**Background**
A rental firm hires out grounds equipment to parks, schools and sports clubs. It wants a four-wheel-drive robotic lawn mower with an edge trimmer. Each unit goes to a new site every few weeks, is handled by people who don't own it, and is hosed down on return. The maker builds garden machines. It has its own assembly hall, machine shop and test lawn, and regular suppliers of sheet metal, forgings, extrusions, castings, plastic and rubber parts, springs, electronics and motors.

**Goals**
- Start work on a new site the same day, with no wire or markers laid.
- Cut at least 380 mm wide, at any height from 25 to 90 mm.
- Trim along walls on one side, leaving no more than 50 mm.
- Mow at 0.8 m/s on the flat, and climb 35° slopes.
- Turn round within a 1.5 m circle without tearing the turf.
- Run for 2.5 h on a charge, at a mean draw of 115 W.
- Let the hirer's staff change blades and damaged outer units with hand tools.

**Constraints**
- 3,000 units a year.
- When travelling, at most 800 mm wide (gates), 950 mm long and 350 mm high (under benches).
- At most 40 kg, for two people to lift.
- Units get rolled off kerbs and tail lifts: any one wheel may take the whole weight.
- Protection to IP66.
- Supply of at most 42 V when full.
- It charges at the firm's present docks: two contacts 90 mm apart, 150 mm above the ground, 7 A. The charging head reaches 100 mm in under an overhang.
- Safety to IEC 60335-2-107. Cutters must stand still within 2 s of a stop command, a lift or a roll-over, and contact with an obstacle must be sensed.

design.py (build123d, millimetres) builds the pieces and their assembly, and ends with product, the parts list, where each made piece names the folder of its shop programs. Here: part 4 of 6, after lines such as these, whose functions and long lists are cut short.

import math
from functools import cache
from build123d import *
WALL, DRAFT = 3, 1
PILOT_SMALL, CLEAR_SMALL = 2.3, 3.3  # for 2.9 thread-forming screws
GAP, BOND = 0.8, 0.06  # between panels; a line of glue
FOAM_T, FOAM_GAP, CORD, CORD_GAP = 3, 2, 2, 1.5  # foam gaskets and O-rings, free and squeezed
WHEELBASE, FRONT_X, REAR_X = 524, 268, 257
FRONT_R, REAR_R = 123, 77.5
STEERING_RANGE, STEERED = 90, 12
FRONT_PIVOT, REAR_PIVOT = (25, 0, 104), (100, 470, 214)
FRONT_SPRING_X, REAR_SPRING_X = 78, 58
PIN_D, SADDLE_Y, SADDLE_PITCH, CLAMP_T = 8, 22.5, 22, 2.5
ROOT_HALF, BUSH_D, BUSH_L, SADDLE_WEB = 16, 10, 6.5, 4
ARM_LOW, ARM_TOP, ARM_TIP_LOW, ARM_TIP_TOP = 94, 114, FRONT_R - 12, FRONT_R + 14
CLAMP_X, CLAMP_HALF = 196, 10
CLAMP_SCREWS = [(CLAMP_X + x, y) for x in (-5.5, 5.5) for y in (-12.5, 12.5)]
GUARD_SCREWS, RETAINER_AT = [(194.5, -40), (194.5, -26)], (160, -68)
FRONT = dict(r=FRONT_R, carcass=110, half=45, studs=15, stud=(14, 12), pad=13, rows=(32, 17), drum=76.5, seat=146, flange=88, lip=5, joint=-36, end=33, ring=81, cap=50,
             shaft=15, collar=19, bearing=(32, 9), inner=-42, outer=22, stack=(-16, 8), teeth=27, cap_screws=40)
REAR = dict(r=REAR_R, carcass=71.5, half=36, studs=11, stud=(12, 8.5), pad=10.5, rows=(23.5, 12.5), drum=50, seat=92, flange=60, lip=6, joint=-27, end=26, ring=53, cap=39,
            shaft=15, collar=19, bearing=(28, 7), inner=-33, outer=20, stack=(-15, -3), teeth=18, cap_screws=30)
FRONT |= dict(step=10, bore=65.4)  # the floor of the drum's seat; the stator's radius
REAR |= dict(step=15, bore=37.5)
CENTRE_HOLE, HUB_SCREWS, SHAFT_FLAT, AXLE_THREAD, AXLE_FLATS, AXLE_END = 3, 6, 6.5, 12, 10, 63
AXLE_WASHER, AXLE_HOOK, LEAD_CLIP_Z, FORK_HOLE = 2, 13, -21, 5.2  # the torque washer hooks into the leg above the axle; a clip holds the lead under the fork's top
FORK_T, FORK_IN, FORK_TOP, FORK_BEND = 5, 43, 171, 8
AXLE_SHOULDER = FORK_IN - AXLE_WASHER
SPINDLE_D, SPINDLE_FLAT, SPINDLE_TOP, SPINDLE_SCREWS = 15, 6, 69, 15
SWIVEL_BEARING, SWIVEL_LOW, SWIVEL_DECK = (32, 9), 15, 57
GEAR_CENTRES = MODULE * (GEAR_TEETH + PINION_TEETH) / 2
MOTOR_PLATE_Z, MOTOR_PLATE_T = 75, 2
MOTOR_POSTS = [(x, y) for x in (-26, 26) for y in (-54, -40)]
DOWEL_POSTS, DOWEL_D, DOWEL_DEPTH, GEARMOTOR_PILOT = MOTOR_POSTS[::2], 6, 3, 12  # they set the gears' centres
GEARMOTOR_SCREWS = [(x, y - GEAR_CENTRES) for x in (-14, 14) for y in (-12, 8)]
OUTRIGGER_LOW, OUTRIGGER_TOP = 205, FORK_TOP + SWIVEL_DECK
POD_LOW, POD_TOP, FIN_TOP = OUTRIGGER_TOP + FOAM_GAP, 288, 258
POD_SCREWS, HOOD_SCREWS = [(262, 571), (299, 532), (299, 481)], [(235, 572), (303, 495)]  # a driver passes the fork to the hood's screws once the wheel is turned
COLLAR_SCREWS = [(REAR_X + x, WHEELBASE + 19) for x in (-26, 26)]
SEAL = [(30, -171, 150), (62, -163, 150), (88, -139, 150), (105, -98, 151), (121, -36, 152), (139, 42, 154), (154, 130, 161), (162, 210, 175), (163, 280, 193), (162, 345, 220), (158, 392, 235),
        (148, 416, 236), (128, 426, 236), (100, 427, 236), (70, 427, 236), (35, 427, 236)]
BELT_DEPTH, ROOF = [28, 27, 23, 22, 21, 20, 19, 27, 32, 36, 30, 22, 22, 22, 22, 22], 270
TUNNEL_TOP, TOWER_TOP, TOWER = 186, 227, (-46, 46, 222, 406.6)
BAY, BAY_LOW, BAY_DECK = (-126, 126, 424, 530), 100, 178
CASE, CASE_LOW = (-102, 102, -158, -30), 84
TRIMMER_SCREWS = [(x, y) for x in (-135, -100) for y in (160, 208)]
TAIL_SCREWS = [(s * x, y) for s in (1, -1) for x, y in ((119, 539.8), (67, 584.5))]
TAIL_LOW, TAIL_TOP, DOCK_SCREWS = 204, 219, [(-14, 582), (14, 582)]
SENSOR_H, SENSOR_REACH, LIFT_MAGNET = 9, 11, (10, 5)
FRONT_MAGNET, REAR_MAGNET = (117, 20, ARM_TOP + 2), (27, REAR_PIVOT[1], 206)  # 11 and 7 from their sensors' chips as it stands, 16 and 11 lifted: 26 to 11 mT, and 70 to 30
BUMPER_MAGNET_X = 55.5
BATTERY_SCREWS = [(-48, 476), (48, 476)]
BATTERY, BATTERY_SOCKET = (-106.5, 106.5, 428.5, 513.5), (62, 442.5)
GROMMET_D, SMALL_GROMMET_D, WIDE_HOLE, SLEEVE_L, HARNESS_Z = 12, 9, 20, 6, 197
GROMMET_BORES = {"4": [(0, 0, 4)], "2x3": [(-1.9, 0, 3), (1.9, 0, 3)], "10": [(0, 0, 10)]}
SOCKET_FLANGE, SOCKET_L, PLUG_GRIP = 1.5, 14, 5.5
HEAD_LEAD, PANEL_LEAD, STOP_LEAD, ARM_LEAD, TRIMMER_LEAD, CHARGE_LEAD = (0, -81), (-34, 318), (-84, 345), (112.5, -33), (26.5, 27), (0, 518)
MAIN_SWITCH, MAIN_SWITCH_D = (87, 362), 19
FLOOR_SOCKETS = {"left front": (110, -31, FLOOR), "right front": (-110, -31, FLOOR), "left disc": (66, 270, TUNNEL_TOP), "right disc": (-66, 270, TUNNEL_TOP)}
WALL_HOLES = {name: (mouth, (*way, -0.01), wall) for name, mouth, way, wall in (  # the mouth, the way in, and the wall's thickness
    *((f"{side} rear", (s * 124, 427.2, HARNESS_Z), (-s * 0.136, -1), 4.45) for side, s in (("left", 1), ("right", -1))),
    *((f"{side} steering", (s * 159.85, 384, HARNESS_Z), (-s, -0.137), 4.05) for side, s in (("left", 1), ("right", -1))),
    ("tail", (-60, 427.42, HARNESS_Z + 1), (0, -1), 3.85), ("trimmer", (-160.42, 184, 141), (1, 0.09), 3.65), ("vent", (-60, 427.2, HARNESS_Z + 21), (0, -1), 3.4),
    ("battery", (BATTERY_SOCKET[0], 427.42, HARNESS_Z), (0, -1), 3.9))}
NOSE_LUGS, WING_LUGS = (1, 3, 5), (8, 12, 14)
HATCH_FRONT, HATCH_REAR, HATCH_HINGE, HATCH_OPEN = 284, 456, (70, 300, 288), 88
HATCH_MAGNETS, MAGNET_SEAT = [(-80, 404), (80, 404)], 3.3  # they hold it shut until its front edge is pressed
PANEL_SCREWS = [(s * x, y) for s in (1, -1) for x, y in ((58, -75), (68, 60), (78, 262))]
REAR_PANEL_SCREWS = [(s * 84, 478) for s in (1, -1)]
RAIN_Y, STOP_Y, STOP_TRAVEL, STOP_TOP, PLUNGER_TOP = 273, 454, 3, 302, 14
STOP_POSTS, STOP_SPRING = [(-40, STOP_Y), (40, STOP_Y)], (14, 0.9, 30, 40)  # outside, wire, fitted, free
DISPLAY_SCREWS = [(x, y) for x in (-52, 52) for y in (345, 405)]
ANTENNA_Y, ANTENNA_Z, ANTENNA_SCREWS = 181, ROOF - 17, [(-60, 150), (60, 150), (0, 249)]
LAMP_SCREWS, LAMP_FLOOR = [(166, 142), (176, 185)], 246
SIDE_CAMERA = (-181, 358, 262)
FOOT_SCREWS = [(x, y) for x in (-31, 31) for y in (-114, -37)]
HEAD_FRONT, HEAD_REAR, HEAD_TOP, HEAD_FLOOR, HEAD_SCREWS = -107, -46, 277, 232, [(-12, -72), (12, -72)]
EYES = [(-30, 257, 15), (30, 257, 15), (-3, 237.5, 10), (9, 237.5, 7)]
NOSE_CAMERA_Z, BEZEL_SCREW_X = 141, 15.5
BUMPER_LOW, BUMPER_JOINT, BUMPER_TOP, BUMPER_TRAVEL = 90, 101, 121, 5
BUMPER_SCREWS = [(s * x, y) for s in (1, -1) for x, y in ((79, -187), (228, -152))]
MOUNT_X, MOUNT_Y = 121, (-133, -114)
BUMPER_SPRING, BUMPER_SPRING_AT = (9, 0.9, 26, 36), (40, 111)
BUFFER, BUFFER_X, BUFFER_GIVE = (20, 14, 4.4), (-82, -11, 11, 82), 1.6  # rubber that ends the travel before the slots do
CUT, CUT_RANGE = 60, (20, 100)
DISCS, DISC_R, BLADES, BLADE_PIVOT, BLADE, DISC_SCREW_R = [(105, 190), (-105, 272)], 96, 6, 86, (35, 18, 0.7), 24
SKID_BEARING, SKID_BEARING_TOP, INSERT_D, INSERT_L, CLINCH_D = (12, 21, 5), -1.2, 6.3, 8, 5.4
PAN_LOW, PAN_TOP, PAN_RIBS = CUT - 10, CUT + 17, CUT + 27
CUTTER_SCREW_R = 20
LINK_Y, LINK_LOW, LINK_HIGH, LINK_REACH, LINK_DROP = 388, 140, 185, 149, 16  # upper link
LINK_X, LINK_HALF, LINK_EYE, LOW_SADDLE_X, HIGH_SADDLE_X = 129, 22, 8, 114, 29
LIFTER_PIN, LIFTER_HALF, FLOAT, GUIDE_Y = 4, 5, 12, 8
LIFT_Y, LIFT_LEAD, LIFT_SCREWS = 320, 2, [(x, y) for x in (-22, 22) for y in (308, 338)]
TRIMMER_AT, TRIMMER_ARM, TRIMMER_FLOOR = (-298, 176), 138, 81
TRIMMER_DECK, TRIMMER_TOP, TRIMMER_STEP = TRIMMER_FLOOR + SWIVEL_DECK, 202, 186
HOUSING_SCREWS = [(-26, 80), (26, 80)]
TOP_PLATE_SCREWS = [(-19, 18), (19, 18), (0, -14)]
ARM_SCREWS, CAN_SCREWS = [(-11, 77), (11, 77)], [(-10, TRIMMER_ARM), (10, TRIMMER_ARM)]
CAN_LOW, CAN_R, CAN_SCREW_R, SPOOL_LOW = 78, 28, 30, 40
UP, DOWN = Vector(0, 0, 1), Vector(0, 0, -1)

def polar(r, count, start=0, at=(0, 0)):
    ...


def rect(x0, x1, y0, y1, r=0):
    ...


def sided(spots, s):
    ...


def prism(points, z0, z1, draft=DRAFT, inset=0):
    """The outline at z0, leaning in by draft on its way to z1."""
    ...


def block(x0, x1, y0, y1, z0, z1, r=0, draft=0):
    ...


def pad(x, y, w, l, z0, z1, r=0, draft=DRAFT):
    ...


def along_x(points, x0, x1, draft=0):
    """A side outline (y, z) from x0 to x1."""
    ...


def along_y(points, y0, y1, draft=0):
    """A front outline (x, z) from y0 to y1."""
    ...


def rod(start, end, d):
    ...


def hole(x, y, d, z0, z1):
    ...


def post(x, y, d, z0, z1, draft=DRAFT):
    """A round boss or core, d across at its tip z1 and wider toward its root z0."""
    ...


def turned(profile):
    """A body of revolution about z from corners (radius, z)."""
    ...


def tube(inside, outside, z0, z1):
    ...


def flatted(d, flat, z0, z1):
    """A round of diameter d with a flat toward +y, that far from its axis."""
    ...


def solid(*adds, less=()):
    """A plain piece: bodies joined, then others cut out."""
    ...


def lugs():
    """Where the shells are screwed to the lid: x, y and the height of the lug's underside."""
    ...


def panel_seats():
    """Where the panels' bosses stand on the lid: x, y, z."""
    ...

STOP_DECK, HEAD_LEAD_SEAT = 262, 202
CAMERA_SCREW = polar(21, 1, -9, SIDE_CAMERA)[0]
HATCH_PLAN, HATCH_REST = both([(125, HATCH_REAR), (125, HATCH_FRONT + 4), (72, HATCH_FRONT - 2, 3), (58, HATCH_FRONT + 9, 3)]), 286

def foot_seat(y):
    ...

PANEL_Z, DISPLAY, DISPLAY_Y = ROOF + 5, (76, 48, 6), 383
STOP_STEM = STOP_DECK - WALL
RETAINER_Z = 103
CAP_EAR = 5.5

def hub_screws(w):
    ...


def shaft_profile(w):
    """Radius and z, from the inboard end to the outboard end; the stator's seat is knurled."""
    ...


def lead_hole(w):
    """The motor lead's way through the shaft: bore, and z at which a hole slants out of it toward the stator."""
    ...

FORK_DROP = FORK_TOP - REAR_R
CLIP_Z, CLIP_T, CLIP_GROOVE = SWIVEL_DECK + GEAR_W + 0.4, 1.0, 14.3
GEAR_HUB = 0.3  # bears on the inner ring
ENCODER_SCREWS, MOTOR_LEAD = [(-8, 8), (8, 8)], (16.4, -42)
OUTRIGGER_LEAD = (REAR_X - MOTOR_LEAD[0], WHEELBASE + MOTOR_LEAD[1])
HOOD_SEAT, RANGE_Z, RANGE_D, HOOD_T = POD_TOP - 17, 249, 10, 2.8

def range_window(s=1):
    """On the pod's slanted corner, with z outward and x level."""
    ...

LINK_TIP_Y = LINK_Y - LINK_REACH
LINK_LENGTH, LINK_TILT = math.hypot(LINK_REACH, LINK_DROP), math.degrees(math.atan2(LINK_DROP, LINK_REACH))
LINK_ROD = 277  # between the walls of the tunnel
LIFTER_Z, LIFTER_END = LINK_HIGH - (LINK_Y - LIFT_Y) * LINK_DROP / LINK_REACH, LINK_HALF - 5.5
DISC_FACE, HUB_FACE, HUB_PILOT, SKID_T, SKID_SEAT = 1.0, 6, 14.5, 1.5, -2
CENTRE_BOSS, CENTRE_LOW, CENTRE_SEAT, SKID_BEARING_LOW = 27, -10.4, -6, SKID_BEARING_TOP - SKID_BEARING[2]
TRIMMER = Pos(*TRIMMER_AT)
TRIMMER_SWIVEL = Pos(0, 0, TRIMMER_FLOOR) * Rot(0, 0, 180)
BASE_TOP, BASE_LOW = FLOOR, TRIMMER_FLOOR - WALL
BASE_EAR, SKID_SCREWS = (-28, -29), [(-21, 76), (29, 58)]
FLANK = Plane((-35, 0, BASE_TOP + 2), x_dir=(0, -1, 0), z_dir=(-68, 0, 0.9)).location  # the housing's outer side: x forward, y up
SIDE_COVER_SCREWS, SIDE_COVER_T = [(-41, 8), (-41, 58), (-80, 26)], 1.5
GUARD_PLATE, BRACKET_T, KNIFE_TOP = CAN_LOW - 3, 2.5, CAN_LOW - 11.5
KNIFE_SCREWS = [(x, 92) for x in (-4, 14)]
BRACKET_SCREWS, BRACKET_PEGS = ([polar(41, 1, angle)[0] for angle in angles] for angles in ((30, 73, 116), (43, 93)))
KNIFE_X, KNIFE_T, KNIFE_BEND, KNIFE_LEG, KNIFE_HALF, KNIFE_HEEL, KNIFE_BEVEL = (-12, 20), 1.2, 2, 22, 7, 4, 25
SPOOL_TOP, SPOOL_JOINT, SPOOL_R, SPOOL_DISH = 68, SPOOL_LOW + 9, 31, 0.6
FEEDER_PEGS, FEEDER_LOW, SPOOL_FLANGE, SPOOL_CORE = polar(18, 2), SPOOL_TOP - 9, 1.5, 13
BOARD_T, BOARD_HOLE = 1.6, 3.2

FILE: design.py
# Standard parts

@cache
def tapping_screw(d, length):
    head, high = {3.9: (3.7, 3.2), 2.9: (2.75, 2.4)}[d]
    recess = [pad(0, 0, *size, high + 1, high * 0.45, 0, 0) for size in ((head * 1.1, d / 5), (d / 5, head * 1.1))]
    return solid(turned([(0, -length), (0.4, -length), (d / 2, 0.8 * d - length), (d / 2, 0), (head, 0), (head, high * 0.55), (head * 0.66, high), (0, high)]), less=recess)


@cache
def button_screw(d, length):
    head, high = d * 0.95, d * 0.55
    return solid(turned([(0, -length), (d / 2 - 0.4, -length), (d / 2, 0.4 - length), (d / 2, 0), (head, 0), (head, 0.35), (d * 0.7, high * 0.7), (d * 0.4, high), (0, high)]), less=[prism(polar(d * 0.36, 6), high + 1, high * 0.4, 0)])


@cache
def nut(d, flats, high):
    return solid(prism(polar(flats / math.sqrt(3), 6), 0, high, 0), less=[hole(0, 0, d, -1, high + 1)])


@cache
def ring(inside, outside, high):
    return solid(tube(inside, outside, 0, high))


@cache
def pin(d, length):
    return solid(hole(0, 0, d, 0, length))


def bearing_rings(bore, outside, width):
    split = bore + 0.32 * (outside - bore)
    return ring(bore, round(split, 1), width), ring(round(split, 1) + 0.2, outside, width)


@cache
def blade_screw():
    return solid(turned([(0, 8), (1.6, 8), (2, 7.6), (2, 0), (2.75, 0), (2.75, -1.1), (4.3, -1.1), (4, -3.1), (0, -3.1)]), less=[prism(polar(1.5, 6), -4, -1.6, 0)])


@cache
def grommet(kind):
    """As sold: its hole squeezes it by an eighth or more, and so closes it round its cables."""
    r = (WIDE_HOLE if kind == "10" else GROMMET_D) / 2
    return solid(turned([(0, -2.5), (r - 0.2, -2.5), (r + 1, -0.4), (r + 1, 0), (r + 0.6, 0), (r + 0.6, WALL), (r + 2, WALL, 0.8), (r + 2, WALL + 2, 0.8), (0, WALL + 2)]),
                 less=[hole(x, y, d, -3, WALL + 3) for x, y, d in GROMMET_BORES[kind]])


@cache
def o_ring(bore, cord):
    return solid(Solid.make_torus((bore + cord) / 2, cord / 2))


@cache
def flanged_bush():
    """z = 0 is the seat of its flange."""
    return solid(tube(PIN_D + 0.06, BUSH_D + 0.03, -BUSH_L, 0), tube(PIN_D + 0.06, 15, 0, 1))


@cache
def edge_bush():
    return solid(tube(6.4, 8.1, 0, MOTOR_PLATE_T), tube(6.4, 10, -1, 0))


DECK_PIN, E_CLIP_X, E_CLIP_T = 60, 27.2, 0.7


@cache
def deck_pin():
    return solid(pin(PIN_D, DECK_PIN), less=[tube(6, 9, DECK_PIN / 2 + s * E_CLIP_X, DECK_PIN / 2 + s * (E_CLIP_X + E_CLIP_T + 0.05)) for s in (1, -1)])


@cache
def e_clip():
    return solid(tube(6, 12, 0, E_CLIP_T), less=[block(0, 7, -2.63, 2.63, -1, 2)])


@cache
def sealing_grommet(wall, bore):
    """z = 0 is the middle of its groove; the cone below leads it into its hole."""
    r, half = SMALL_GROMMET_D / 2, wall / 2
    return solid(turned([(bore / 2, -half - 1.6), (r - 0.4, -half - 1.6), (r + 0.4, -half - 0.3), (r + 0.4, -half), (r + 0.1, -half), (r + 0.1, half), (r + 0.8, half), (r + 0.8, half + 1.2), (bore / 2, half + 1.2)]))


@cache
def small_grommet():
    """z = 0 is the middle of its groove."""
    r, half, bore = SMALL_GROMMET_D / 2, 1.7, 7.6
    return solid(turned([(bore / 2, -half - 1.2), (r + 0.8, -half - 1.2), (r + 0.8, -half), (r, -half), (r, half), (r + 0.8, half), (r + 0.8, half + 1.2), (bore / 2, half + 1.2)]))


@cache
def circlip(groove):
    r = groove / 2
    return solid(hole(0, 0.4, 2 * r + 3.6, 0, CLIP_T), block(-5, 5, -r - 3, -4, 0, CLIP_T, 1), less=[hole(0, 0, 2 * r, -1, 2), block(-1.6, 1.6, -12, 0, -1, 2), *(hole(s * 3.3, -r - 1.2, 1.7, -1, 2) for s in (1, -1))])


# Bought units

@cache
def gearmotor_case():
    """Worm gearmotor 58 x 40: z = 0 is its face, the shaft points down, the motor lies toward +y."""
    return solid(block(-20, 20, -20, 38, 0, 30, 4), rod((0, 37, 16), (0, 70, 16), 28), hole(0, 0, GEARMOTOR_PILOT, -MOTOR_PLATE_T, 1), less=[hole(0, 0, 8.1, -3, 12), *(hole(x, y + GEAR_CENTRES, 4, -1, 8) for x, y in GEARMOTOR_SCREWS)])


GEARMOTOR_SHAFT = MOTOR_PLATE_Z + MOTOR_PLATE_T - SWIVEL_DECK - 0.3


@cache
def gearmotor_shaft():
    return solid(hole(0, 0, 8, -GEARMOTOR_SHAFT + 10, 12), flatted(8, 3, -GEARMOTOR_SHAFT, -GEARMOTOR_SHAFT + 10))


@cache
def angle_sensor():
    return solid(block(-12, 12, -6, 12, 0, -1.6, 2), pad(0, 0, 5, 5, -1, -3, 0, 0), *(hole(x, y, 5.5, -1, -3.2) for x, y in ENCODER_SCREWS), less=[hole(x, y, 3, -4, 1) for x, y in ENCODER_SCREWS])


LIFT_SCREW_END = 138


@cache
def lift_motor_case():
    return solid(block(-27, 27, -17, 23, 0, 2, 4), block(-16, 16, -15, 31, 0, 24, 3), rod((0, 30, 13), (0, 62, 13), 24), less=[hole(0, 0, 8.1, -1, 12), *(hole(x, y - LIFT_Y, CLEAR_SMALL, -1, 3) for x, y in LIFT_SCREWS)])


@cache
def lift_screw():
    return solid(hole(0, 0, 8, LIFT_SCREW_END - TOWER_TOP - WALL, 12))


@cache
def lift_nut():
    return solid(tube(8.1, 24, -3.5, 0), tube(8.1, 10.2, -1, 9), less=[hole(0, s * GUIDE_Y, 4.2, -5, 1) for s in (1, -1)])


@cache
def guide_screw():
    head = -3.5 - FLOAT
    return solid(turned([(0, 8), (1.45, 7), (1.45, 0), (2, 0), (2, head), (3.25, head), (3.25, head - 2.5), (0, head - 2.5)]), less=[prism(polar(1.2, 6), head - 3, head - 1, 0)])


CUTTER_D, CUTTER_H = 57, 56
HUB_DROP, SKID_GROOVE = PAN_TOP - CUT - HUB_FACE, 11.5


@cache
def cutter_motor_case():
    return solid(turned([(0, CUTTER_H), (CUTTER_D / 2, CUTTER_H, 4), (CUTTER_D / 2, 0), (12.8, 0), (12.8, -WALL), (5.1, -WALL), (5.1, 30), (0, 30)]), less=[hole(x, y, 4, -1, 9) for x, y in polar(CUTTER_SCREW_R, 4, 45)])


@cache
def cutter_motor_rotor():
    z = -HUB_DROP
    top, low, journal = z - HUB_FACE + SKID_BEARING_TOP, z - HUB_FACE + SKID_BEARING_LOW, SKID_BEARING[0] / 2
    groove = [(journal, low), (SKID_GROOVE / 2, low), (SKID_GROOVE / 2, low - 1.1), (journal, low - 1.1)]
    return solid(turned([(0, 30), (5, 30), (5, z + 5), (30, z + 5), (30, z), (HUB_PILOT / 2, z), (HUB_PILOT / 2, top), (journal, top), *groove, (journal, low - 1.9), (journal - 0.4, low - 2.3), (0, low - 2.3)]),
                 less=[*(hole(x, y, 4, z - 1, z + 6) for x, y in polar(DISC_SCREW_R, 3)), *(hole(x, y, 9, z - 1, z + 6) for x, y in polar(20, 3, 60))])


@cache
def trimmer_motor_case():
    return solid(turned([(0, 62), (21, 62, 3), (21, 0), (34.5, 0), (34.5, -WALL), (4.1, -WALL), (4.1, 20), (0, 20)]), less=[hole(x, y, CLEAR_SMALL, -4, 1) for x, y in polar(CAN_SCREW_R, 4, 45)])


@cache
def trimmer_motor_shaft():
    end = SPOOL_JOINT + 5 - CAN_LOW
    return solid(hole(0, 0, 8, SPOOL_TOP - CAN_LOW, 20), flatted(8, 3, end, SPOOL_TOP - CAN_LOW), less=[hole(0, 0, 4, end - 1, end + 12)])


@cache
def spool_feeder():
    """The spool's arbor, under a drum with the weighted pawl and its spring: at each start the pawl flies out and lets the spool on by a tooth, and the knife trims the line."""
    return solid(tube(15.3, 20, SPOOL_LOW + 2.6, FEEDER_LOW + 1), tube(15.3, 52, FEEDER_LOW, SPOOL_TOP - 2.5),
                 less=[post(0, 0, 15, SPOOL_TOP - 2, SPOOL_TOP - 3.7, 45), *(hole(x, y, 4.3, SPOOL_TOP - 6.5, SPOOL_TOP) for x, y in FEEDER_PEGS)])


@cache
def line_spool():
    low, top = SPOOL_LOW + 2.9, FEEDER_LOW - 0.2
    return solid(tube(20.4, 2 * SPOOL_CORE, low, top), *(tube(20.4, 51, z, z + SPOOL_FLANGE) for z in (low, top - SPOOL_FLANGE)))


@cache
def trimmer_line():
    """As it is wound on the spool; its free end is among the cables."""
    return solid(tube(2 * SPOOL_CORE, 42, SPOOL_LOW + 4.5, FEEDER_LOW - 1.8))


@cache
def battery():
    return solid(block(*BATTERY, BAY_LOW, BAY_DECK - WALL - 4, 8), hole(*BATTERY_SOCKET, 13, BAY_DECK - WALL - 5, BAY_DECK + 6), less=[hole(x, y, 4, BAY_LOW - 1, BAY_LOW + 7) for x, y in BATTERY_SCREWS])


@cache
def battery_socket():
    """The pack's plug slides into it from below; z = 0 is the deck of the bay."""
    d = WIDE_HOLE - 2
    return solid(hole(0, 0, d + 3, 0, HARNESS_Z - BAY_DECK + 6), hole(0, 0, d, -WALL - 3, 1), less=[hole(0, 0, 13.2, -8, 6.5)])


@cache
def wall_socket():
    """z = 0 is the wall's outer face, and z points inward."""
    return solid(turned([(4.5, -SOCKET_FLANGE), (7.5, -SOCKET_FLANGE), (7.5, 0), (GROMMET_D / 2, 0), (GROMMET_D / 2, SOCKET_L), (0, SOCKET_L), (0, 9), (4.5, 9)]), less=[block(-1, 1, 4, 5.3, -2, 6)])


@cache
def wall_plug():
    end = -SOCKET_FLANGE - PLUG_GRIP
    return solid(turned([(0, end), (4.5, end), (5.5, end + 1), (5.5, -SOCKET_FLANGE), (4.5, -SOCKET_FLANGE), (4.5, 8), (4, 8.6), (0, 8.6)]), block(-0.9, 0.9, 4, 5.2, -SOCKET_FLANGE, 5))


@cache
def vent():
    return solid(turned([(0, -5), (7, -5, 1), (7.5, 0), (GROMMET_D / 2, 0), (GROMMET_D / 2, 7), (0, 7)]))

@cache
def main_switch():
    """z = 0 is the roof of the lid."""
    r = MAIN_SWITCH_D / 2
    return solid(turned([(5, 3), (r + 2, 3), (r + 2.5, 0), (r, 0), (r, -34), (0, -34), (0, -10), (5, -10)]))


@cache
def main_key():
    return solid(hole(0, 0, 9.9, -10, 5), block(-3, 3, -10, 10, 4, 15, 2))


@cache
def axle_washer(hooked):
    """Its hole has the axle's flats; the outer one has a hook that goes into the leg."""
    hook = [block(0, AXLE_HOOK + 3, -3.5, 3.5, 0, AXLE_WASHER, 2), hole(AXLE_HOOK, 0, FORK_HOLE - 0.2, -4, 1)] if hooked else []
    return solid(hole(0, 0, 23, 0, AXLE_WASHER), *hook, less=[hole(0, 0, AXLE_THREAD + 0.1, -1, 3) & block(-9, 9, -AXLE_FLATS / 2 - 0.05, AXLE_FLATS / 2 + 0.05, -1, 3)])


LEAD_CLIP_OFF = 5.5


@cache
def lead_clip():
    """z = 0 is the face of the leg; the lead runs along x."""
    return solid(hole(0, 0, FORK_HOLE + 0.04, -FORK_T, 0), block(-4, 4, -4.2, 4.2, 0, LEAD_CLIP_OFF + 4, 1), less=[rod((-5, 0, LEAD_CLIP_OFF), (5, 0, LEAD_CLIP_OFF), 5.2), block(-5, 5, -2, 2, LEAD_CLIP_OFF, 12)])


@cache
def blade_insert():
    return solid(tube(4, INSERT_D, 0, INSERT_L), tube(4, 8.5, INSERT_L, INSERT_L + 1))


@cache
def clinch_nut():
    return solid(tube(4, CLINCH_D + 0.03, 0.1 - SKID_T, 0), tube(4, 7.9, 0, 2))


@cache
def range_sensor():
    """z = 0 is the pod's wall."""
    rim = [(-5.5, -6.5, 1), (5.5, -6.5, 1), (10, 0, 1), (7, 6.5, 1), (-7, 6.5, 1), (-10, 0, 1)]
    return solid(prism(rim, BOND, 2.4, 10), hole(0, 0, RANGE_D - 0.1, -12, 1), less=[prism(rim, 2.5, 0.9, 40, 1.3)])


@cache
def battery_pad():
    return solid(block(-90, 90, 462, 510, 0, 4, 4))


@cache
def antenna():
    return solid(hole(0, 0, 160, 0, -1.6), post(0, 0, 84, -1, 13, 10), less=[hole(x, y - ANTENNA_Y, CLEAR_SMALL, -3, 1) for x, y in ANTENNA_SCREWS])


@cache
def display():
    return solid(pad(0, 0, *DISPLAY[:2], 0, DISPLAY[2], 1, 0))


@cache
def head_cameras():
    face = HEAD_FRONT + BOND
    return solid(along_y([(-30, HEAD_FLOOR + 2), (30, HEAD_FLOOR + 2), (43, 252), (43, 268), (-43, 268), (-43, 252)], face, face + 14), *(rod((x, face + 1, z), (x, HEAD_FRONT - 2.3, z), d) for x, z, d in EYES),
                 less=[rod((x, HEAD_FRONT - 3, z), (x, HEAD_FRONT - 1.3, z), d * 0.55) for x, z, d in EYES])


@cache
def nose_camera():
    y = SEAL[0][1] - 2.8
    return solid(along_y(rect(-11, 11, NOSE_CAMERA_Z - 8, NOSE_CAMERA_Z + 8, 2), y, y - 14), rod((0, y - 1, NOSE_CAMERA_Z), (0, y - 19, NOSE_CAMERA_Z), 9))


@cache
def side_camera():
    """In its black bezel; z = 0 is the top of its ear."""
    return solid(block(-12, 4, -18, 18, -11, 8, 5), block(0, 26, -7, 7, -2, 0, 3), along_x(rect(-14, 14, -9, 6, 5), -10, -13.5, 10),
                 less=[hole(21, 0, CLEAR_SMALL, -3, 1), along_x(rect(-11.5, 11.5, -7, 4, 3), -14, -12.3, 30), rod((-11.5, 0, -1.5), (-14, 0, -1.5), 6)])


@cache
def sensor():
    """A potted sensor on one screw, lying on z = 0; its chip is 1 under the top or, in the bumper's, 1 behind the end."""
    return solid(block(-5, 9, -5, 5, 0, 2, 2), block(5, 2 * SENSOR_REACH - 5, -6, 6, 0, SENSOR_H, 1), less=[hole(0, 0, CLEAR_SMALL, -1, 3)])


@cache
def brick(w, l, h):
    return solid(pad(0, 0, w, l, 0, h, 1, 0))


@cache
def stop_switch():
    return solid(block(-10, 10, -20, 4, 0, 2, 2), block(-10, 10, -20, -8, 0, 10, 1), less=[hole(0, 0, CLEAR_SMALL, -1, 3), hole(0, -14, 5.1, 2, 11)])


@cache
def stop_plunger():
    return solid(hole(0, -14, 5, 6, PLUNGER_TOP))


@cache
def rain_sensor():
    return solid(turned([(0, -8), (4.9, -8), (4.9, 0), (8, 0), (8, 1), (0, 1)]), *(hole(s * 4, 0, 3, 0, 3.5) for s in (1, -1)), pad(0, 0, 1.6, 13, 0.5, 4.5, 0, 0))


@cache
def dock_sensor():
    return solid(block(-20, 20, 577, 590, 0, 2, 2), block(-9, 9, 574, 597, -9, 1, 2), less=[hole(*p, CLEAR_SMALL, -1, 3) for p in DOCK_SCREWS])


def tapped(d, spots, z0, z1):
    return [{"male": False, "d": d, "pitch": {3: 0.5, 4: 0.7, 5: 0.8}[d], "from": [x, y, z0], "to": [x, y, z1]} for x, y in spots]


# Where each copy stands, in the order of assembly. Screws, nuts and pins are stainless; machine screws and nuts go in with thread locker

places, bodies, joins = {}, {"chassis": []}, []
HOME, OVER, STEER = Location(), Rot(180, 0, 0), Rot(0, 0, STEERED)
SIDES = (("left", 1), ("right", -1))


def put(piece, body, *spots, come=UP, travel=250):
    """One step of the assembly: copies of a piece on a body, and the way from which they come."""
    placed = places.setdefault(piece, [])
    names = [f"{piece}-{len(placed) + k + 1}" for k in range(len(spots) or 1)]
    placed += spots or [HOME]
    bodies.setdefault(body, []).extend(names)
    return {"put": names, "from": [round(v, 4) for v in Vector(come).normalized()], "travel": travel}


def together(*steps):
    return {**steps[0], "put": [name for step in steps for name in step["put"]]}


def by_path(step, *moves):
    return {"put": step["put"], "path": [list(move) for move in moves]}


def join(a, b, how):
    joins.extend([one, other, how] for one in a["put"] for other in b["put"])
    return a


def group(name, steps, come=UP, travel=300):
    return [{"group": name, "steps": steps}, {"put": ["@" + name], "from": list(Vector(come).normalized()), "travel": travel}]


def facing(at, way):
    return Plane(Vector(at), z_dir=Vector(way)).location


def way_of(frame, way=UP):
    return (frame * Pos(Vector(way))).position - frame.position


def screws(piece, body, spots, z=None, way=UP, frame=HOME):
    """Screws whose heads bear at the spots (x, y) and height z of a frame, and look along way."""
    heads = [frame * facing((*p[:2], p[2] if z is None else z), way) for p in spots]
    return put(piece, body, *heads, come=way_of(frame, way), travel=22)


def wheel(side, w, frame, fixed):
    """A hub motor with its tyre, built on its drum."""
    end = "Front" if w is FRONT else "Rear"
    turning, out = f"{side} {end.lower()} wheel", way_of(frame)
    on = lambda piece, body, z=0, come=-out: put(piece, body, frame * Pos(0, 0, z), come=come, travel=120)
    size = "6002" if w is FRONT else "6902"
    cup, axle = on(f"{end} drum", turning), on(f"{end} shaft", fixed)

    def bearing(z, seat, come):
        inner, outer = on(f"Bearing {size} inner", fixed, z, come), on(f"Bearing {size} outer", turning, z, come)
        join(outer, seat, "press")
        return together(inner, outer)

    mouths = (frame * facing((0, 0, shaft_profile(w)[0][1] + SLEEVE_L), DOWN), frame * facing((0, 0, lead_hole(w)[1]), (0, 1, 1)) * Pos(0, 0, w["collar"] / 2 - 0.5))
    sleeves = [join(put(f"{end} lead sleeve", fixed, at, come=way_of(at), travel=20), axle, "press") for at in mouths]
    cover, winding = on(f"{end} hub cover", turning), join(on(f"{end} stator", fixed, come=out), axle, "press")
    if w is FRONT:
        in_drum = [join(on("Front magnet ring", turning), cup, "glue")]
        on_shaft = [winding, together(join(on("Wheel brake", fixed, come=out), axle, "press"), on("Brake disc", turning))]
    else:
        rotor, in_drum = f"{side} rear rotor", []
        bell = on("Rear magnet ring", rotor)
        on_shaft = [together(winding, bell), together(join(on("Planet carrier", fixed, come=out), axle, "press"), join(on("Sun wheel", rotor), bell, "press"), join(on("Ring gear", turning), cup, "glue"))]
    steps = [cup, join(on(f"{end} tyre", turning, come=out), cup, "glue"), on(f"{end} trim ring", turning, come=out), on(f"{end} wheel cap", turning, come=out),
             screws("Sealing screw 2.9x9.5", turning, polar(w["cap_screws"], 3), w["end"] - 3.2, DOWN, frame), bearing(w["outer"], cup, -out), *in_drum,
             *group(f"{side} {end.lower()} stator", [axle, *sleeves, *on_shaft], -out, 150),
             *group(f"{side} {end.lower()} hub cover", [cover, bearing(w["inner"], cover, out), on(f"{end} hub O-ring", turning, w["joint"] - CORD_GAP / 2, out)], -out, 150)]
    back = on(f"{end} back ring", turning)
    steps += [back, screws("Screw M4x12", turning, hub_screws(w), w["joint"] - 6.4, DOWN, frame)]
    if w is FRONT:
        return [*steps, join(on("Wheel seal", fixed, w["inner"] - 7), axle, "press")]
    washers = [put("Axle washer", fixed, frame * Pos(0, 0, e * (AXLE_SHOULDER + AXLE_WASHER / 2) - AXLE_WASHER / 2), come=out * e, travel=30) for e in (1, -1)]
    return [*steps, join(put("Rear inner ring", turning, frame * Pos(0, 0, -w["half"] + 1.6) * OVER, come=-out, travel=60), back, "glue"), *washers]


def swivel(name, frame, housing, carrier, spindle_body, turn=HOME):
    """Three stages: the bearings in their housing, the spindle with its gear, the gearmotor."""
    at = lambda z, y=0: frame * Pos(0, y, z)
    steps, spindle = [], put("Spindle", spindle_body, frame * turn, come=DOWN, travel=100)
    for z, come in ((SWIVEL_LOW, DOWN), (SWIVEL_DECK - SWIVEL_BEARING[1], UP)):
        outer = join(put("Bearing 6002 outer", carrier, at(z), come=come, travel=70), housing, "press")
        steps.append(together(outer, put("Bearing 6002 inner", spindle_body, at(z))))
    steps.insert(1, put("Bearing spacer", spindle_body, at(SWIVEL_LOW + SWIVEL_BEARING[1]), travel=70))
    plate_top = MOTOR_PLATE_Z + MOTOR_PLATE_T
    shaft = put("Gearmotor shaft", f"{name} pinion", at(plate_top, -GEAR_CENTRES))
    plate = put("Motor plate", carrier, at(MOTOR_PLATE_Z))
    drive = [plate, join(put("Edge bush", carrier, *(at(MOTOR_PLATE_Z) * Pos(s * MOTOR_LEAD[0], MOTOR_LEAD[1]) for s in (1, -1)), come=DOWN, travel=20), plate, "press"),
             put("Angle sensor", carrier, at(MOTOR_PLATE_Z), come=DOWN, travel=30), screws("Screw M3x5", carrier, ENCODER_SCREWS, plate_top, UP, frame),
             together(put("Gearmotor", carrier, at(plate_top, -GEAR_CENTRES), travel=50), shaft), screws("Screw M4x8", carrier, GEARMOTOR_SCREWS, MOTOR_PLATE_Z, DOWN, frame),
             join(put("Swivel pinion", f"{name} pinion", at(SWIVEL_DECK + 0.3, -GEAR_CENTRES), come=DOWN, travel=30), shaft, "glue")]
    hub = put("Gear hub", spindle_body, at(SWIVEL_DECK + GEAR_HUB) * turn)
    slip = join(put("Slip ring", spindle_body, at(SWIVEL_DECK + GEAR_HUB + 0.5), travel=20), hub, "press")
    gear = join(put("Swivel gear", spindle_body, at(SWIVEL_DECK + GEAR_HUB) * turn, travel=20), slip, "press")
    steps.append(join(put("Hollow dowel", carrier, *(at(MOTOR_PLATE_Z - DOWEL_DEPTH) * Pos(p) for p in DOWEL_POSTS), travel=20), housing, "press"))
    return steps, [spindle, *group(f"{name} gear", [hub, slip, gear], UP, 50), join(put("Spindle circlip", spindle_body, at(CLIP_Z), travel=30), spindle, "snap"),
            join(put("Sensor magnet", spindle_body, at(SPINDLE_TOP - 2.5), travel=30), spindle, "glue")], \
        [*group(f"{name} drive", drive, UP, 80), screws("Screw M4x12", carrier, MOTOR_POSTS, plate_top, UP, frame)]


def bushes_and_pin(body, arm, x, y, z):
    ends = [join(put("Pivot bush", body, facing((x, y + s * (ROOT_HALF - 0.05), z), (0, s, 0)), come=(0, s, 0), travel=20), arm, "press") for s in (1, -1)]
    return [*ends, put("Pivot pin", "chassis", facing((x, y - 27.5, z), (0, 1, 0)), come=(0, -1, 0), travel=70)]


def pin_clamps(spots, z, way, across_x=True):
    """Clamp plates on the saddles of pins whose axis lies at height z."""
    face, turn = z + way * PIN_D / 2, Rot(0, 0, 0 if across_x else 90)
    heads = [(Pos(x, y) * turn * Pos(s * SADDLE_PITCH / 2)).position for x, y in spots for s in (1, -1)]
    return [put("Pin clamp", "chassis", *(Pos(x, y, face + min(way, 0) * CLAMP_T) * turn for x, y in spots), come=UP * way, travel=150),
            screws("Screw 3.9x13", "chassis", [(p.X, p.Y) for p in heads], face + way * CLAMP_T, UP * way) | {"travel": 150}]


def wall_frame(name):
    """At the outer mouth of a hole in the tub, with z inward."""
    return facing(FLOOR_SOCKETS[name], UP) if name in FLOOR_SOCKETS else facing(*WALL_HOLES[name][:2])


def through_wall(piece, name):
    at = wall_frame(name)
    wall = WALL if name in FLOOR_SOCKETS else WALL_HOLES[name][2]
    return [put(piece, "chassis", at, come=way_of(at, DOWN), travel=15), put("Socket nut", "chassis", at * Pos(0, 0, wall), come=way_of(at), travel=12)]


def plug_in(name):
    """Every unit outside the tub has a lead of its own, which plugs into a sealed socket."""
    socket = {"put": [f"Socket-{SOCKETS.index(name) + 1}"]}
    return join(put("Plug", "chassis", wall_frame(name), come=way_of(wall_frame(name), DOWN), travel=10.5), socket, "press")


SOCKETS = [*FLOOR_SOCKETS, *(name for name in WALL_HOLES if name not in ("vent", "battery"))]


def rear_corner(side, s):
    arm, fork, frame = f"{side} outrigger", f"{side} fork", Pos(s * REAR_X, WHEELBASE, FORK_TOP)
    steered = frame * STEER
    axle = steered * Pos(0, 0, -FORK_DROP) * Rot(0, s * 90, 0)
    casting, pod = put(f"Outrigger {side}", arm), put(f"Pod {side}", arm, travel=100)
    bearings, spindle, drive = swivel(f"{side} steering", frame, casting, arm, fork, STEER)
    steps = [casting, *bushes_and_pin(arm, casting, s * REAR_PIVOT[0], *REAR_PIVOT[1:]), *bearings,
             join(put("Pod grommet", arm, Pos(s * OUTRIGGER_LEAD[0], OUTRIGGER_LEAD[1], OUTRIGGER_TOP - 2), travel=30), casting, "snap"),
             join(put("Lift magnet", arm, Pos(s * REAR_MAGNET[0], *REAR_MAGNET[1:]) * OVER, come=DOWN, travel=20), casting, "glue"),
             put("Collar", arm, Pos(s * REAR_X, WHEELBASE), come=DOWN, travel=60), screws("Screw M4x12", arm, sided(COLLAR_SCREWS, s), OUTRIGGER_LOW - WALL, DOWN),
             *spindle, put("Pod gasket", arm, Pos(0, 0, OUTRIGGER_TOP + FOAM_GAP / 2) * Rot(0, 90 - s * 90, 0) * Pos(0, 0, -FOAM_T / 2), travel=60),
             pod, screws("Screw M4x12", arm, sided(POD_SCREWS, s), POD_LOW + 2.5), *drive,
             join(put("Range sensor", arm, range_window(s).location, come=range_window(s).z_dir, travel=30), pod, "glue"), join(put(f"Hood seal {side}", arm, travel=30), pod, "glue"),
             join(put("Pod lens", arm, Pos(s * 327.5, 518, FIN_TOP + BOND) * Rot(0, 0, 90 - s * 90), travel=60), casting, "glue"),
             put(f"Pod hood {side}", arm, travel=60), screws("Sealing screw 3.9x13", arm, sided(HOOD_SCREWS, s), HOOD_SEAT - WALL, DOWN) | {"travel": 100},
             legs := put("Fork", fork, steered, come=DOWN, travel=60), screws("Screw M5x10", fork, polar(SPINDLE_SCREWS, 4, 45), -FORK_T, DOWN, steered),
             *group(f"{side} rear wheel", wheel(side, REAR, axle, fork), DOWN, 200)]
    on_leg = lambda e, x, z: steered * Plane((e * (FORK_IN + FORK_T + x), 0, z), UP, (e, 0, 0)).location
    for e in (1, -1):
        steps += [put(piece, fork, on_leg(e, x, -FORK_DROP), come=way_of(on_leg(e, 0, 0)), travel=30) for piece, x in (("Torque washer", 0), ("Axle nut", AXLE_WASHER))]
    steps.append(join(put("Lead clip", fork, on_leg(-s, 0, LEAD_CLIP_Z), come=way_of(on_leg(-s, 0, 0)), travel=20), legs, "press"))
    return group(f"{side} rear corner", steps, UP, 300)


def front_corner(side, s):
    arm, axle = f"{side} front arm", Pos(s * FRONT_X, 0, FRONT_R) * Rot(0, s * 90, 0) * Rot(0, 0, s * 90)
    casting = put(f"Front arm {side}", arm)
    steps = [casting, *bushes_and_pin(arm, casting, s * FRONT_PIVOT[0], *FRONT_PIVOT[1:]), join(put("Lift magnet", arm, Pos(s * FRONT_MAGNET[0], *FRONT_MAGNET[1:]), travel=20), casting, "glue"),
             put("Cable retainer", arm, Pos(s * RETAINER_AT[0], RETAINER_AT[1], RETAINER_Z) * Rot(0, 0, s * 15), come=DOWN, travel=40), screws("Screw M4x8", arm, sided([RETAINER_AT], s), RETAINER_Z - 2, DOWN),
             put(f"Wheel guard {side}", arm, travel=120), screws("Screw M4x12", arm, sided(GUARD_SCREWS, s), ARM_TIP_TOP + WALL),
             *group(f"{side} front wheel", wheel(side, FRONT, axle, arm), DOWN, 300),
             put("Shaft cap", arm, Pos(s * CLAMP_X, 0, FRONT_R), come=DOWN, travel=60), screws("Screw M4x12", arm, sided(CLAMP_SCREWS, s), FRONT_R - CAP_EAR, DOWN)]
    return [put(f"Front spring {side}", "chassis", Pos(s * FRONT_SPRING_X, 0, ARM_TOP), come=DOWN, travel=100), plug_in(f"{side} front"), *group(f"{side} front corner", steps, DOWN, 400)]


BLADE_SPOTS = {side: [Pos(*at, CUT) * Rot(0, 0, 360 * k / BLADES) * Pos(BLADE_PIVOT) for k in range(BLADES)] for (side, _), at in zip(SIDES, DISCS)}


def cutter(side, at):
    disc, skid, frame = f"{side} disc", f"{side} skid plate", Pos(*at, CUT)
    steps = [moulding := put("Cutting disc", disc, frame), join(put("Blade insert", disc, *(spot * Pos(0, 0, DISC_FACE) for spot in BLADE_SPOTS[side]), travel=20), moulding, "press")]
    for k, spot in enumerate(BLADE_SPOTS[side]):
        steps += [put("Blade", f"{side} blade {k + 1}", spot, come=DOWN, travel=20), put("Blade screw", disc, spot * Pos(0, 0, DISC_FACE), come=DOWN, travel=20)]
    plate, centre, seat = put("Skid plate", skid, frame), put("Disc centre", skid, frame, come=DOWN, travel=30), frame * Pos(0, 0, SKID_BEARING_LOW)
    skid_steps = [plate, join(put("Clinch nut", skid, *(frame * Pos(x, y, SKID_SEAT) for x, y in polar(DISC_SCREW_R, 3)), travel=20), plate, "press"), centre,
                  screws("Screw M4x6", skid, polar(DISC_SCREW_R, 3), CENTRE_SEAT, DOWN, frame),
                  together(join(put("Bearing 6801 outer", skid, seat, come=DOWN, travel=20), centre, "press"), put("Bearing 6801 inner", disc, seat))]
    hub = {"put": [f"Cutting motor hub-{DISCS.index(at) + 1}"]}
    return [*group(disc, steps, DOWN, 80), screws("Screw M4x8", disc, polar(DISC_SCREW_R, 3), HUB_FACE - WALL, DOWN, frame), *group(skid, skid_steps, DOWN, 60),
            join(put("Skid circlip", disc, seat * Pos(0, 0, -CLIP_T - 0.05), come=DOWN, travel=20), hub, "snap"),
            join(put("Centre plug", skid, frame * Pos(0, 0, CENTRE_LOW + 0.2), come=DOWN, travel=20), centre, "press")]


def deck():
    """The links with the lifter, then the pan with its motors."""
    at, link_at = Pos(0, LIFT_Y, LIFTER_Z), lambda z: Pos(0, LINK_Y, z) * Rot(LINK_TILT, 0, 0)
    across = lambda piece, body, length, y, z: put(piece, body, facing((-length / 2, y, z), (1, 0, 0)), come=(1, 0, 0), travel=length + 10)
    upper = [put("Upper link", "upper link", link_at(LINK_HIGH)), lifter := put("Lifter", "lifter", at, travel=40),
             *(join(put("Lifter pin", "lifter", at * facing((s * (LIFTER_END - 9), 0, 0), (s, 0, 0)), come=(s, 0, 0), travel=20), lifter, "press") for s in (1, -1)),
             across("Link pin", "chassis", 70, LINK_Y, LINK_HIGH)]
    steps = [*group("upper link", upper, DOWN, 150), *pin_clamps([(s * HIGH_SADDLE_X, LINK_Y) for s in (1, -1)], LINK_HIGH, -1, False),
             put("Lift nut", "lift nut", at * Pos(0, 0, -LIFTER_HALF), come=DOWN, travel=100),
             put("Guide screw", "lifter", *(at * Pos(0, s * GUIDE_Y, -LIFTER_HALF) for s in (1, -1)), come=DOWN, travel=100),
             *group("lower link", [put("Lower link", "lower link", link_at(LINK_LOW)), across("Link rod", "chassis", LINK_ROD, LINK_Y, LINK_LOW)], DOWN, 100),
             *pin_clamps([(s * LOW_SADDLE_X, LINK_Y) for s in (1, -1)], LINK_LOW, -1, False)]
    motors = [put("Deck pan", "deck")]
    for (side, _), at in zip(SIDES, DISCS):
        motors += [put("Cutting motor", "deck", Pos(*at, PAN_TOP), travel=100), screws("Screw M4x8", "deck", polar(CUTTER_SCREW_R, 4, 45, at), PAN_TOP - WALL, DOWN),
                   put("Cutting motor hub", f"{side} disc", Pos(*at, PAN_TOP), come=DOWN, travel=80)]
    steps += [*(plug_in(f"{side} disc") for side, _ in SIDES), *group("deck", motors, DOWN, 250)]
    for z in (LINK_HIGH - LINK_DROP, LINK_LOW - LINK_DROP):
        hinge_pin = by_path(across("Deck pin", "deck", DECK_PIN, LINK_TIP_Y, z), (DECK_PIN + 1, 0, 0), (0, 0, PAN_RIBS + 6 - z), (0, 450, 0))
        clips = [Plane((s * (E_CLIP_X + 0.02), LINK_TIP_Y, z), (0, -1, 0), (s, 0, 0)).location for s in (1, -1)]
        steps += [hinge_pin, join(put("E-clip", "deck", *clips, come=(0, 1, 0), travel=15), hinge_pin, "snap")]
    return steps


def lift():
    top = Pos(0, LIFT_Y, TOWER_TOP + WALL)
    return [put("Lift O-ring", "chassis", top * Pos(0, 0, -CORD_GAP / 2), travel=150), together(put("Lift motor", "chassis", top, travel=150), put("Lift screw", "lift screw", top)), screws("Screw 2.9x9.5", "chassis", LIFT_SCREWS, TOWER_TOP + WALL + 2)]


def trimmer():
    body, head = "trimmer", TRIMMER * Pos(0, TRIMMER_ARM)
    plate = put("Swing plate", body, TRIMMER)
    spool = put("Line spool", "spool", head)
    cartridge = [together(put("Spool feeder", "trimmer head", head), spool), {"put": join(put("Trimmer line", "spool", head), spool, "linked")["put"], "in_place": "wound"}]
    knife = TRIMMER * Pos(0, TRIMMER_ARM + KNIFE_SCREWS[0][1], KNIFE_TOP)
    guard = [put("Line guard", body, head), put("Guard bracket", body, head * Pos(0, 0, GUARD_PLATE - BRACKET_T), come=DOWN, travel=30), screws("Screw 2.9x9.5", body, BRACKET_SCREWS, GUARD_PLATE - BRACKET_T, DOWN, head)]
    top = [housing := put("Trimmer housing", body, TRIMMER), join(put("Trimmer grommet", body, TRIMMER * Pos(0, ARM_SCREWS[0][1], TRIMMER_STEP - WALL / 2), travel=30), housing, "snap"),
           put("Trimmer side cover", body, TRIMMER * FLANK, come=(-1, 0, 0), travel=20), screws("Screw M2.5x4", body, SIDE_COVER_SCREWS, SIDE_COVER_T, UP, TRIMMER * FLANK),
           put("Trimmer top plate", body, TRIMMER, travel=20), screws("Screw 2.9x9.5", body, TOP_PLATE_SCREWS, TRIMMER_TOP + 1.6, UP, TRIMMER),
           put("Trimmer arm", body, TRIMMER, travel=40), screws("Screw 3.9x13", body, ARM_SCREWS, TRIMMER_STEP - 2.6, DOWN, TRIMMER),
           *group("motor can", [can := put("Motor can", body, head), join(put("Trimmer grommet", body, head * Pos(0, 0, TRIMMER_STEP - WALL / 2), travel=30), can, "snap")], DOWN, 130),
           screws("Screw 3.9x13", body, CAN_SCREWS, TRIMMER_STEP - WALL, DOWN, TRIMMER),
           together(put("Trimmer motor", body, head * Pos(0, 0, CAN_LOW), come=DOWN, travel=90), put("Trimmer motor shaft", "trimmer head", head * Pos(0, 0, CAN_LOW))),
           *group("line guard", guard, DOWN, 60), screws("Screw 2.9x13", body, polar(CAN_SCREW_R, 4, 45), GUARD_PLATE - BRACKET_T, DOWN, head),
           put("Line knife", body, knife, come=DOWN, travel=30), screws("Screw 2.9x9.5", body, [(x, 0) for x, _ in KNIFE_SCREWS], -KNIFE_T, DOWN, knife),
           put("Spool housing", "trimmer head", head, come=DOWN, travel=40), *group("spool", cartridge, DOWN, 40), cap := put("Spool cap", "trimmer head", head, come=DOWN, travel=40),
           screws("Screw M4x16", "trimmer head", [(0, 0)], SPOOL_JOINT - 1, DOWN, head), join(put("Spool plug", "trimmer head", head * Pos(0, 0, SPOOL_LOW + SPOOL_DISH), come=DOWN, travel=20), cap, "press")]
    steps = [plate, put("Small grommet", body, TRIMMER * Pos(*TRIMMER_LEAD, TRIMMER_DECK - 2), travel=30), *sum(swivel("trimmer", TRIMMER * TRIMMER_SWIVEL, plate, body, "chassis"), []), *group("trimmer top", top, UP, 200), screws("Screw 3.9x13", body, HOUSING_SCREWS, TRIMMER_DECK - 4, DOWN, TRIMMER),
             put("Trimmer base", "chassis", TRIMMER, come=DOWN, travel=120), screws("Screw M5x8", "chassis", polar(SPINDLE_SCREWS, 4, 45), BASE_LOW, DOWN, TRIMMER),
             put("Trimmer skid", "chassis", TRIMMER, come=DOWN, travel=60), screws("Screw 2.9x9.5", "chassis", [BASE_EAR, *SKID_SCREWS], BASE_LOW - WALL, DOWN, TRIMMER)]
    return [plug_in("trimmer"), *group("trimmer", steps, (-1, 0, 0), 300), screws("Screw 3.9x16", "chassis", TRIMMER_SCREWS, BASE_TOP - 4.5, DOWN)]

def top_side():
    """The lid with everything that it carries."""
    lid, wing, panel, housing = put("Lid", "chassis"), put("Wing shell", "chassis"), put("Top panel", "chassis"), put("Head housing", "chassis", travel=60)
    window, board = put("Head window", "chassis", come=(0, -1, 0), travel=30), put("Panel board", "chassis", Pos(0, 0, PANEL_Z), travel=40)
    lug_screws = lambda stations: screws("Screw 3.9x13", "chassis", [(x, y, z + WALL) for k in stations for x, y, z in lugs()[k]])
    seat_screws = lambda piece, spots: screws(piece, "chassis", [(x, y, z - WALL) for x, y, z in panel_seats() if (x, y) in spots], way=DOWN)
    wing_steps = [wing, by_path(put("Side camera", "chassis", Pos(*SIDE_CAMERA) * Rot(0, 0, -9)), (0, 0, -3), (0.8, -0.13, 0), (3, -0.5, -8), (4, -0.6, -40)), screws("Screw 2.9x9.5", "chassis", [CAMERA_SCREW], SIDE_CAMERA[2] - 2, DOWN)]
    for side, s in SIDES:
        lamp = put(f"Wing lamp {side}", "chassis")
        wing_steps += [*group(f"{side} lamp", [lamp, join(put("Lamp LED", "chassis", Pos(s * 175, 160, LAMP_FLOOR + 2), travel=30), lamp, "glue")], DOWN, 60),
                       screws("Screw 2.9x9.5", "chassis", sided(LAMP_SCREWS, s), LAMP_FLOOR, DOWN)]
    hood, hatch = put("Head hood", "chassis", travel=40), put("Hatch", "hatch")
    joins.append([hood["put"][0], window["put"][0], "glue"])
    panel_steps = [panel, join(put("Rain sensor", "chassis", Pos(0, RAIN_Y, 290.5), travel=20), panel, "glue"), put("Head foot", "chassis", travel=60),
                   screws("Screw 2.9x13", "chassis", [(x, y, foot_seat(y) + 1) for x, y in FOOT_SCREWS]), housing, screws("Screw 2.9x9.5", "chassis", HEAD_SCREWS, HEAD_FLOOR),
                   *group("cameras", [join(window, housing, "glue"), join(put("Head cameras", "chassis", come=(0, 1, 0), travel=30), window, "glue")], (0, -1, 0), 60), join(hood, housing, "glue")]
    tail = [put("Tail frame", "chassis"), put("Dock sensor", "chassis", Pos(0, 0, TAIL_TOP), travel=30), screws("Screw 2.9x9.5", "chassis", DOCK_SCREWS, TAIL_TOP + 2)]
    hinge_pins = [join(put("Hatch pin", "chassis", facing((s * (HATCH_HINGE[0] + 9), *HATCH_HINGE[1:]), (-s, 0, 0)), come=(s, 0, 0), travel=14), lid, "press") for s in (1, -1)]
    magnets = join(put("Hatch magnet", "chassis", *(Pos(x, y, HATCH_REST - MAGNET_SEAT) for x, y in HATCH_MAGNETS), come=DOWN, travel=40), lid, "press")
    return [lid, magnets, put("Grommet 4", "chassis", Pos(*PANEL_LEAD, ROOF - WALL), Pos(*HEAD_LEAD, HEAD_LEAD_SEAT - WALL), travel=30), join(put("Grommet 2x3", "chassis", Pos(*STOP_LEAD, ROOF - WALL), travel=30), lid, "snap"),
            together(*(put(piece, body, Pos(*MAIN_SWITCH, ROOF), travel=50) for piece, body in (("Main switch", "chassis"), ("Main key", "main key")))),
            put("Main switch nut", "chassis", Pos(*MAIN_SWITCH, ROOF - WALL) * OVER, come=DOWN, travel=40),
            put("Antenna", "chassis", Pos(0, ANTENNA_Y, ANTENNA_Z), come=DOWN, travel=160), screws("Screw 2.9x9.5", "chassis", ANTENNA_SCREWS, ANTENNA_Z - BOARD_T, DOWN),
            board, join(put("Display", "chassis", Pos(0, DISPLAY_Y, PANEL_Z + BOARD_T), travel=20), board, "solder"),
            put("Panel cover", "chassis", travel=40), screws("Screw 2.9x9.5", "chassis", DISPLAY_SCREWS, PANEL_Z + BOARD_T + 2),
            together(*(put(piece, body, Pos(0, STOP_Y + 14, STOP_DECK), travel=40) for piece, body in (("Stop switch", "chassis"), ("Stop plunger", "stop plunger")))), screws("Screw 2.9x9.5", "chassis", [(0, STOP_Y + 14)], STOP_DECK + 2),
            put("Stop spring", "chassis", *(Pos(x, y, STOP_DECK) for x, y in STOP_POSTS), travel=50), put("Stop key", "stop key", travel=60),
            put("Key washer", "stop key", *(Pos(x, y, STOP_STEM - 0.5) for x, y in STOP_POSTS), come=DOWN, travel=30), screws("Screw 2.9x9.5", "stop key", STOP_POSTS, STOP_STEM - 0.5, DOWN),
            *group("hatch", [hatch, join(put("Hatch magnet", "hatch", *(Pos(x, y, HATCH_REST + MAGNET_SEAT) * OVER for x, y in HATCH_MAGNETS), come=DOWN, travel=20), hatch, "glue")], UP, 50), *hinge_pins,
            put("Nose shell", "chassis", travel=150), lug_screws(NOSE_LUGS), *group("wing shell", wing_steps, UP, 120), lug_screws(WING_LUGS),
            *group("top panel", panel_steps, UP, 150), seat_screws("Sealing screw 3.9x13", PANEL_SCREWS), put("Rear panel", "chassis", travel=60), seat_screws("Screw 3.9x13", REAR_PANEL_SCREWS),
            *group("tail frame", tail, DOWN, 60), screws("Screw 3.9x13", "chassis", TAIL_SCREWS, TAIL_TOP - WALL, DOWN)]


def bumper():
    top = put("Bumper top", "bumper")
    magnets = join(put("Bumper magnet", "bumper", *(facing((s * BUMPER_MAGNET_X, -167.55, 112), (0, 20, 1)) for s in (1, -1)), come=(0, 20, 1), travel=20), top, "glue")
    x, z = BUMPER_SPRING_AT
    buffers = join(put("Buffer", "bumper", *(Plane((u, -167.5, z), (1, 0, 0), (0, 20, 1)).location for u in BUFFER_X), come=(0, 20, 1), travel=20), top, "glue")
    mounts = [(s * MOUNT_X, y) for s in (1, -1) for y in MOUNT_Y]
    return [*group("bumper", [top, magnets, buffers], DOWN, 120), put("Bumper mount", "chassis", *(Pos(s * MOUNT_X, sum(MOUNT_Y) / 2, BUMPER_TOP - WALL - 0.3) * Rot(0, 0, 90 - s * 90) for s in (1, -1)), come=DOWN, travel=60),
            screws("Screw 3.9x13", "chassis", mounts, BUMPER_TOP - 2 * WALL - 0.3, DOWN), put("Bumper spring", "chassis", *(facing((s * x, CASE[2] + 0.15, z), (0, -1, 0)) for s in (1, -1)), come=DOWN, travel=50),
            put("Bumper base", "bumper", come=DOWN, travel=60), screws("Screw 3.9x13", "bumper", BUMPER_SCREWS, BUMPER_JOINT - WALL, DOWN)]
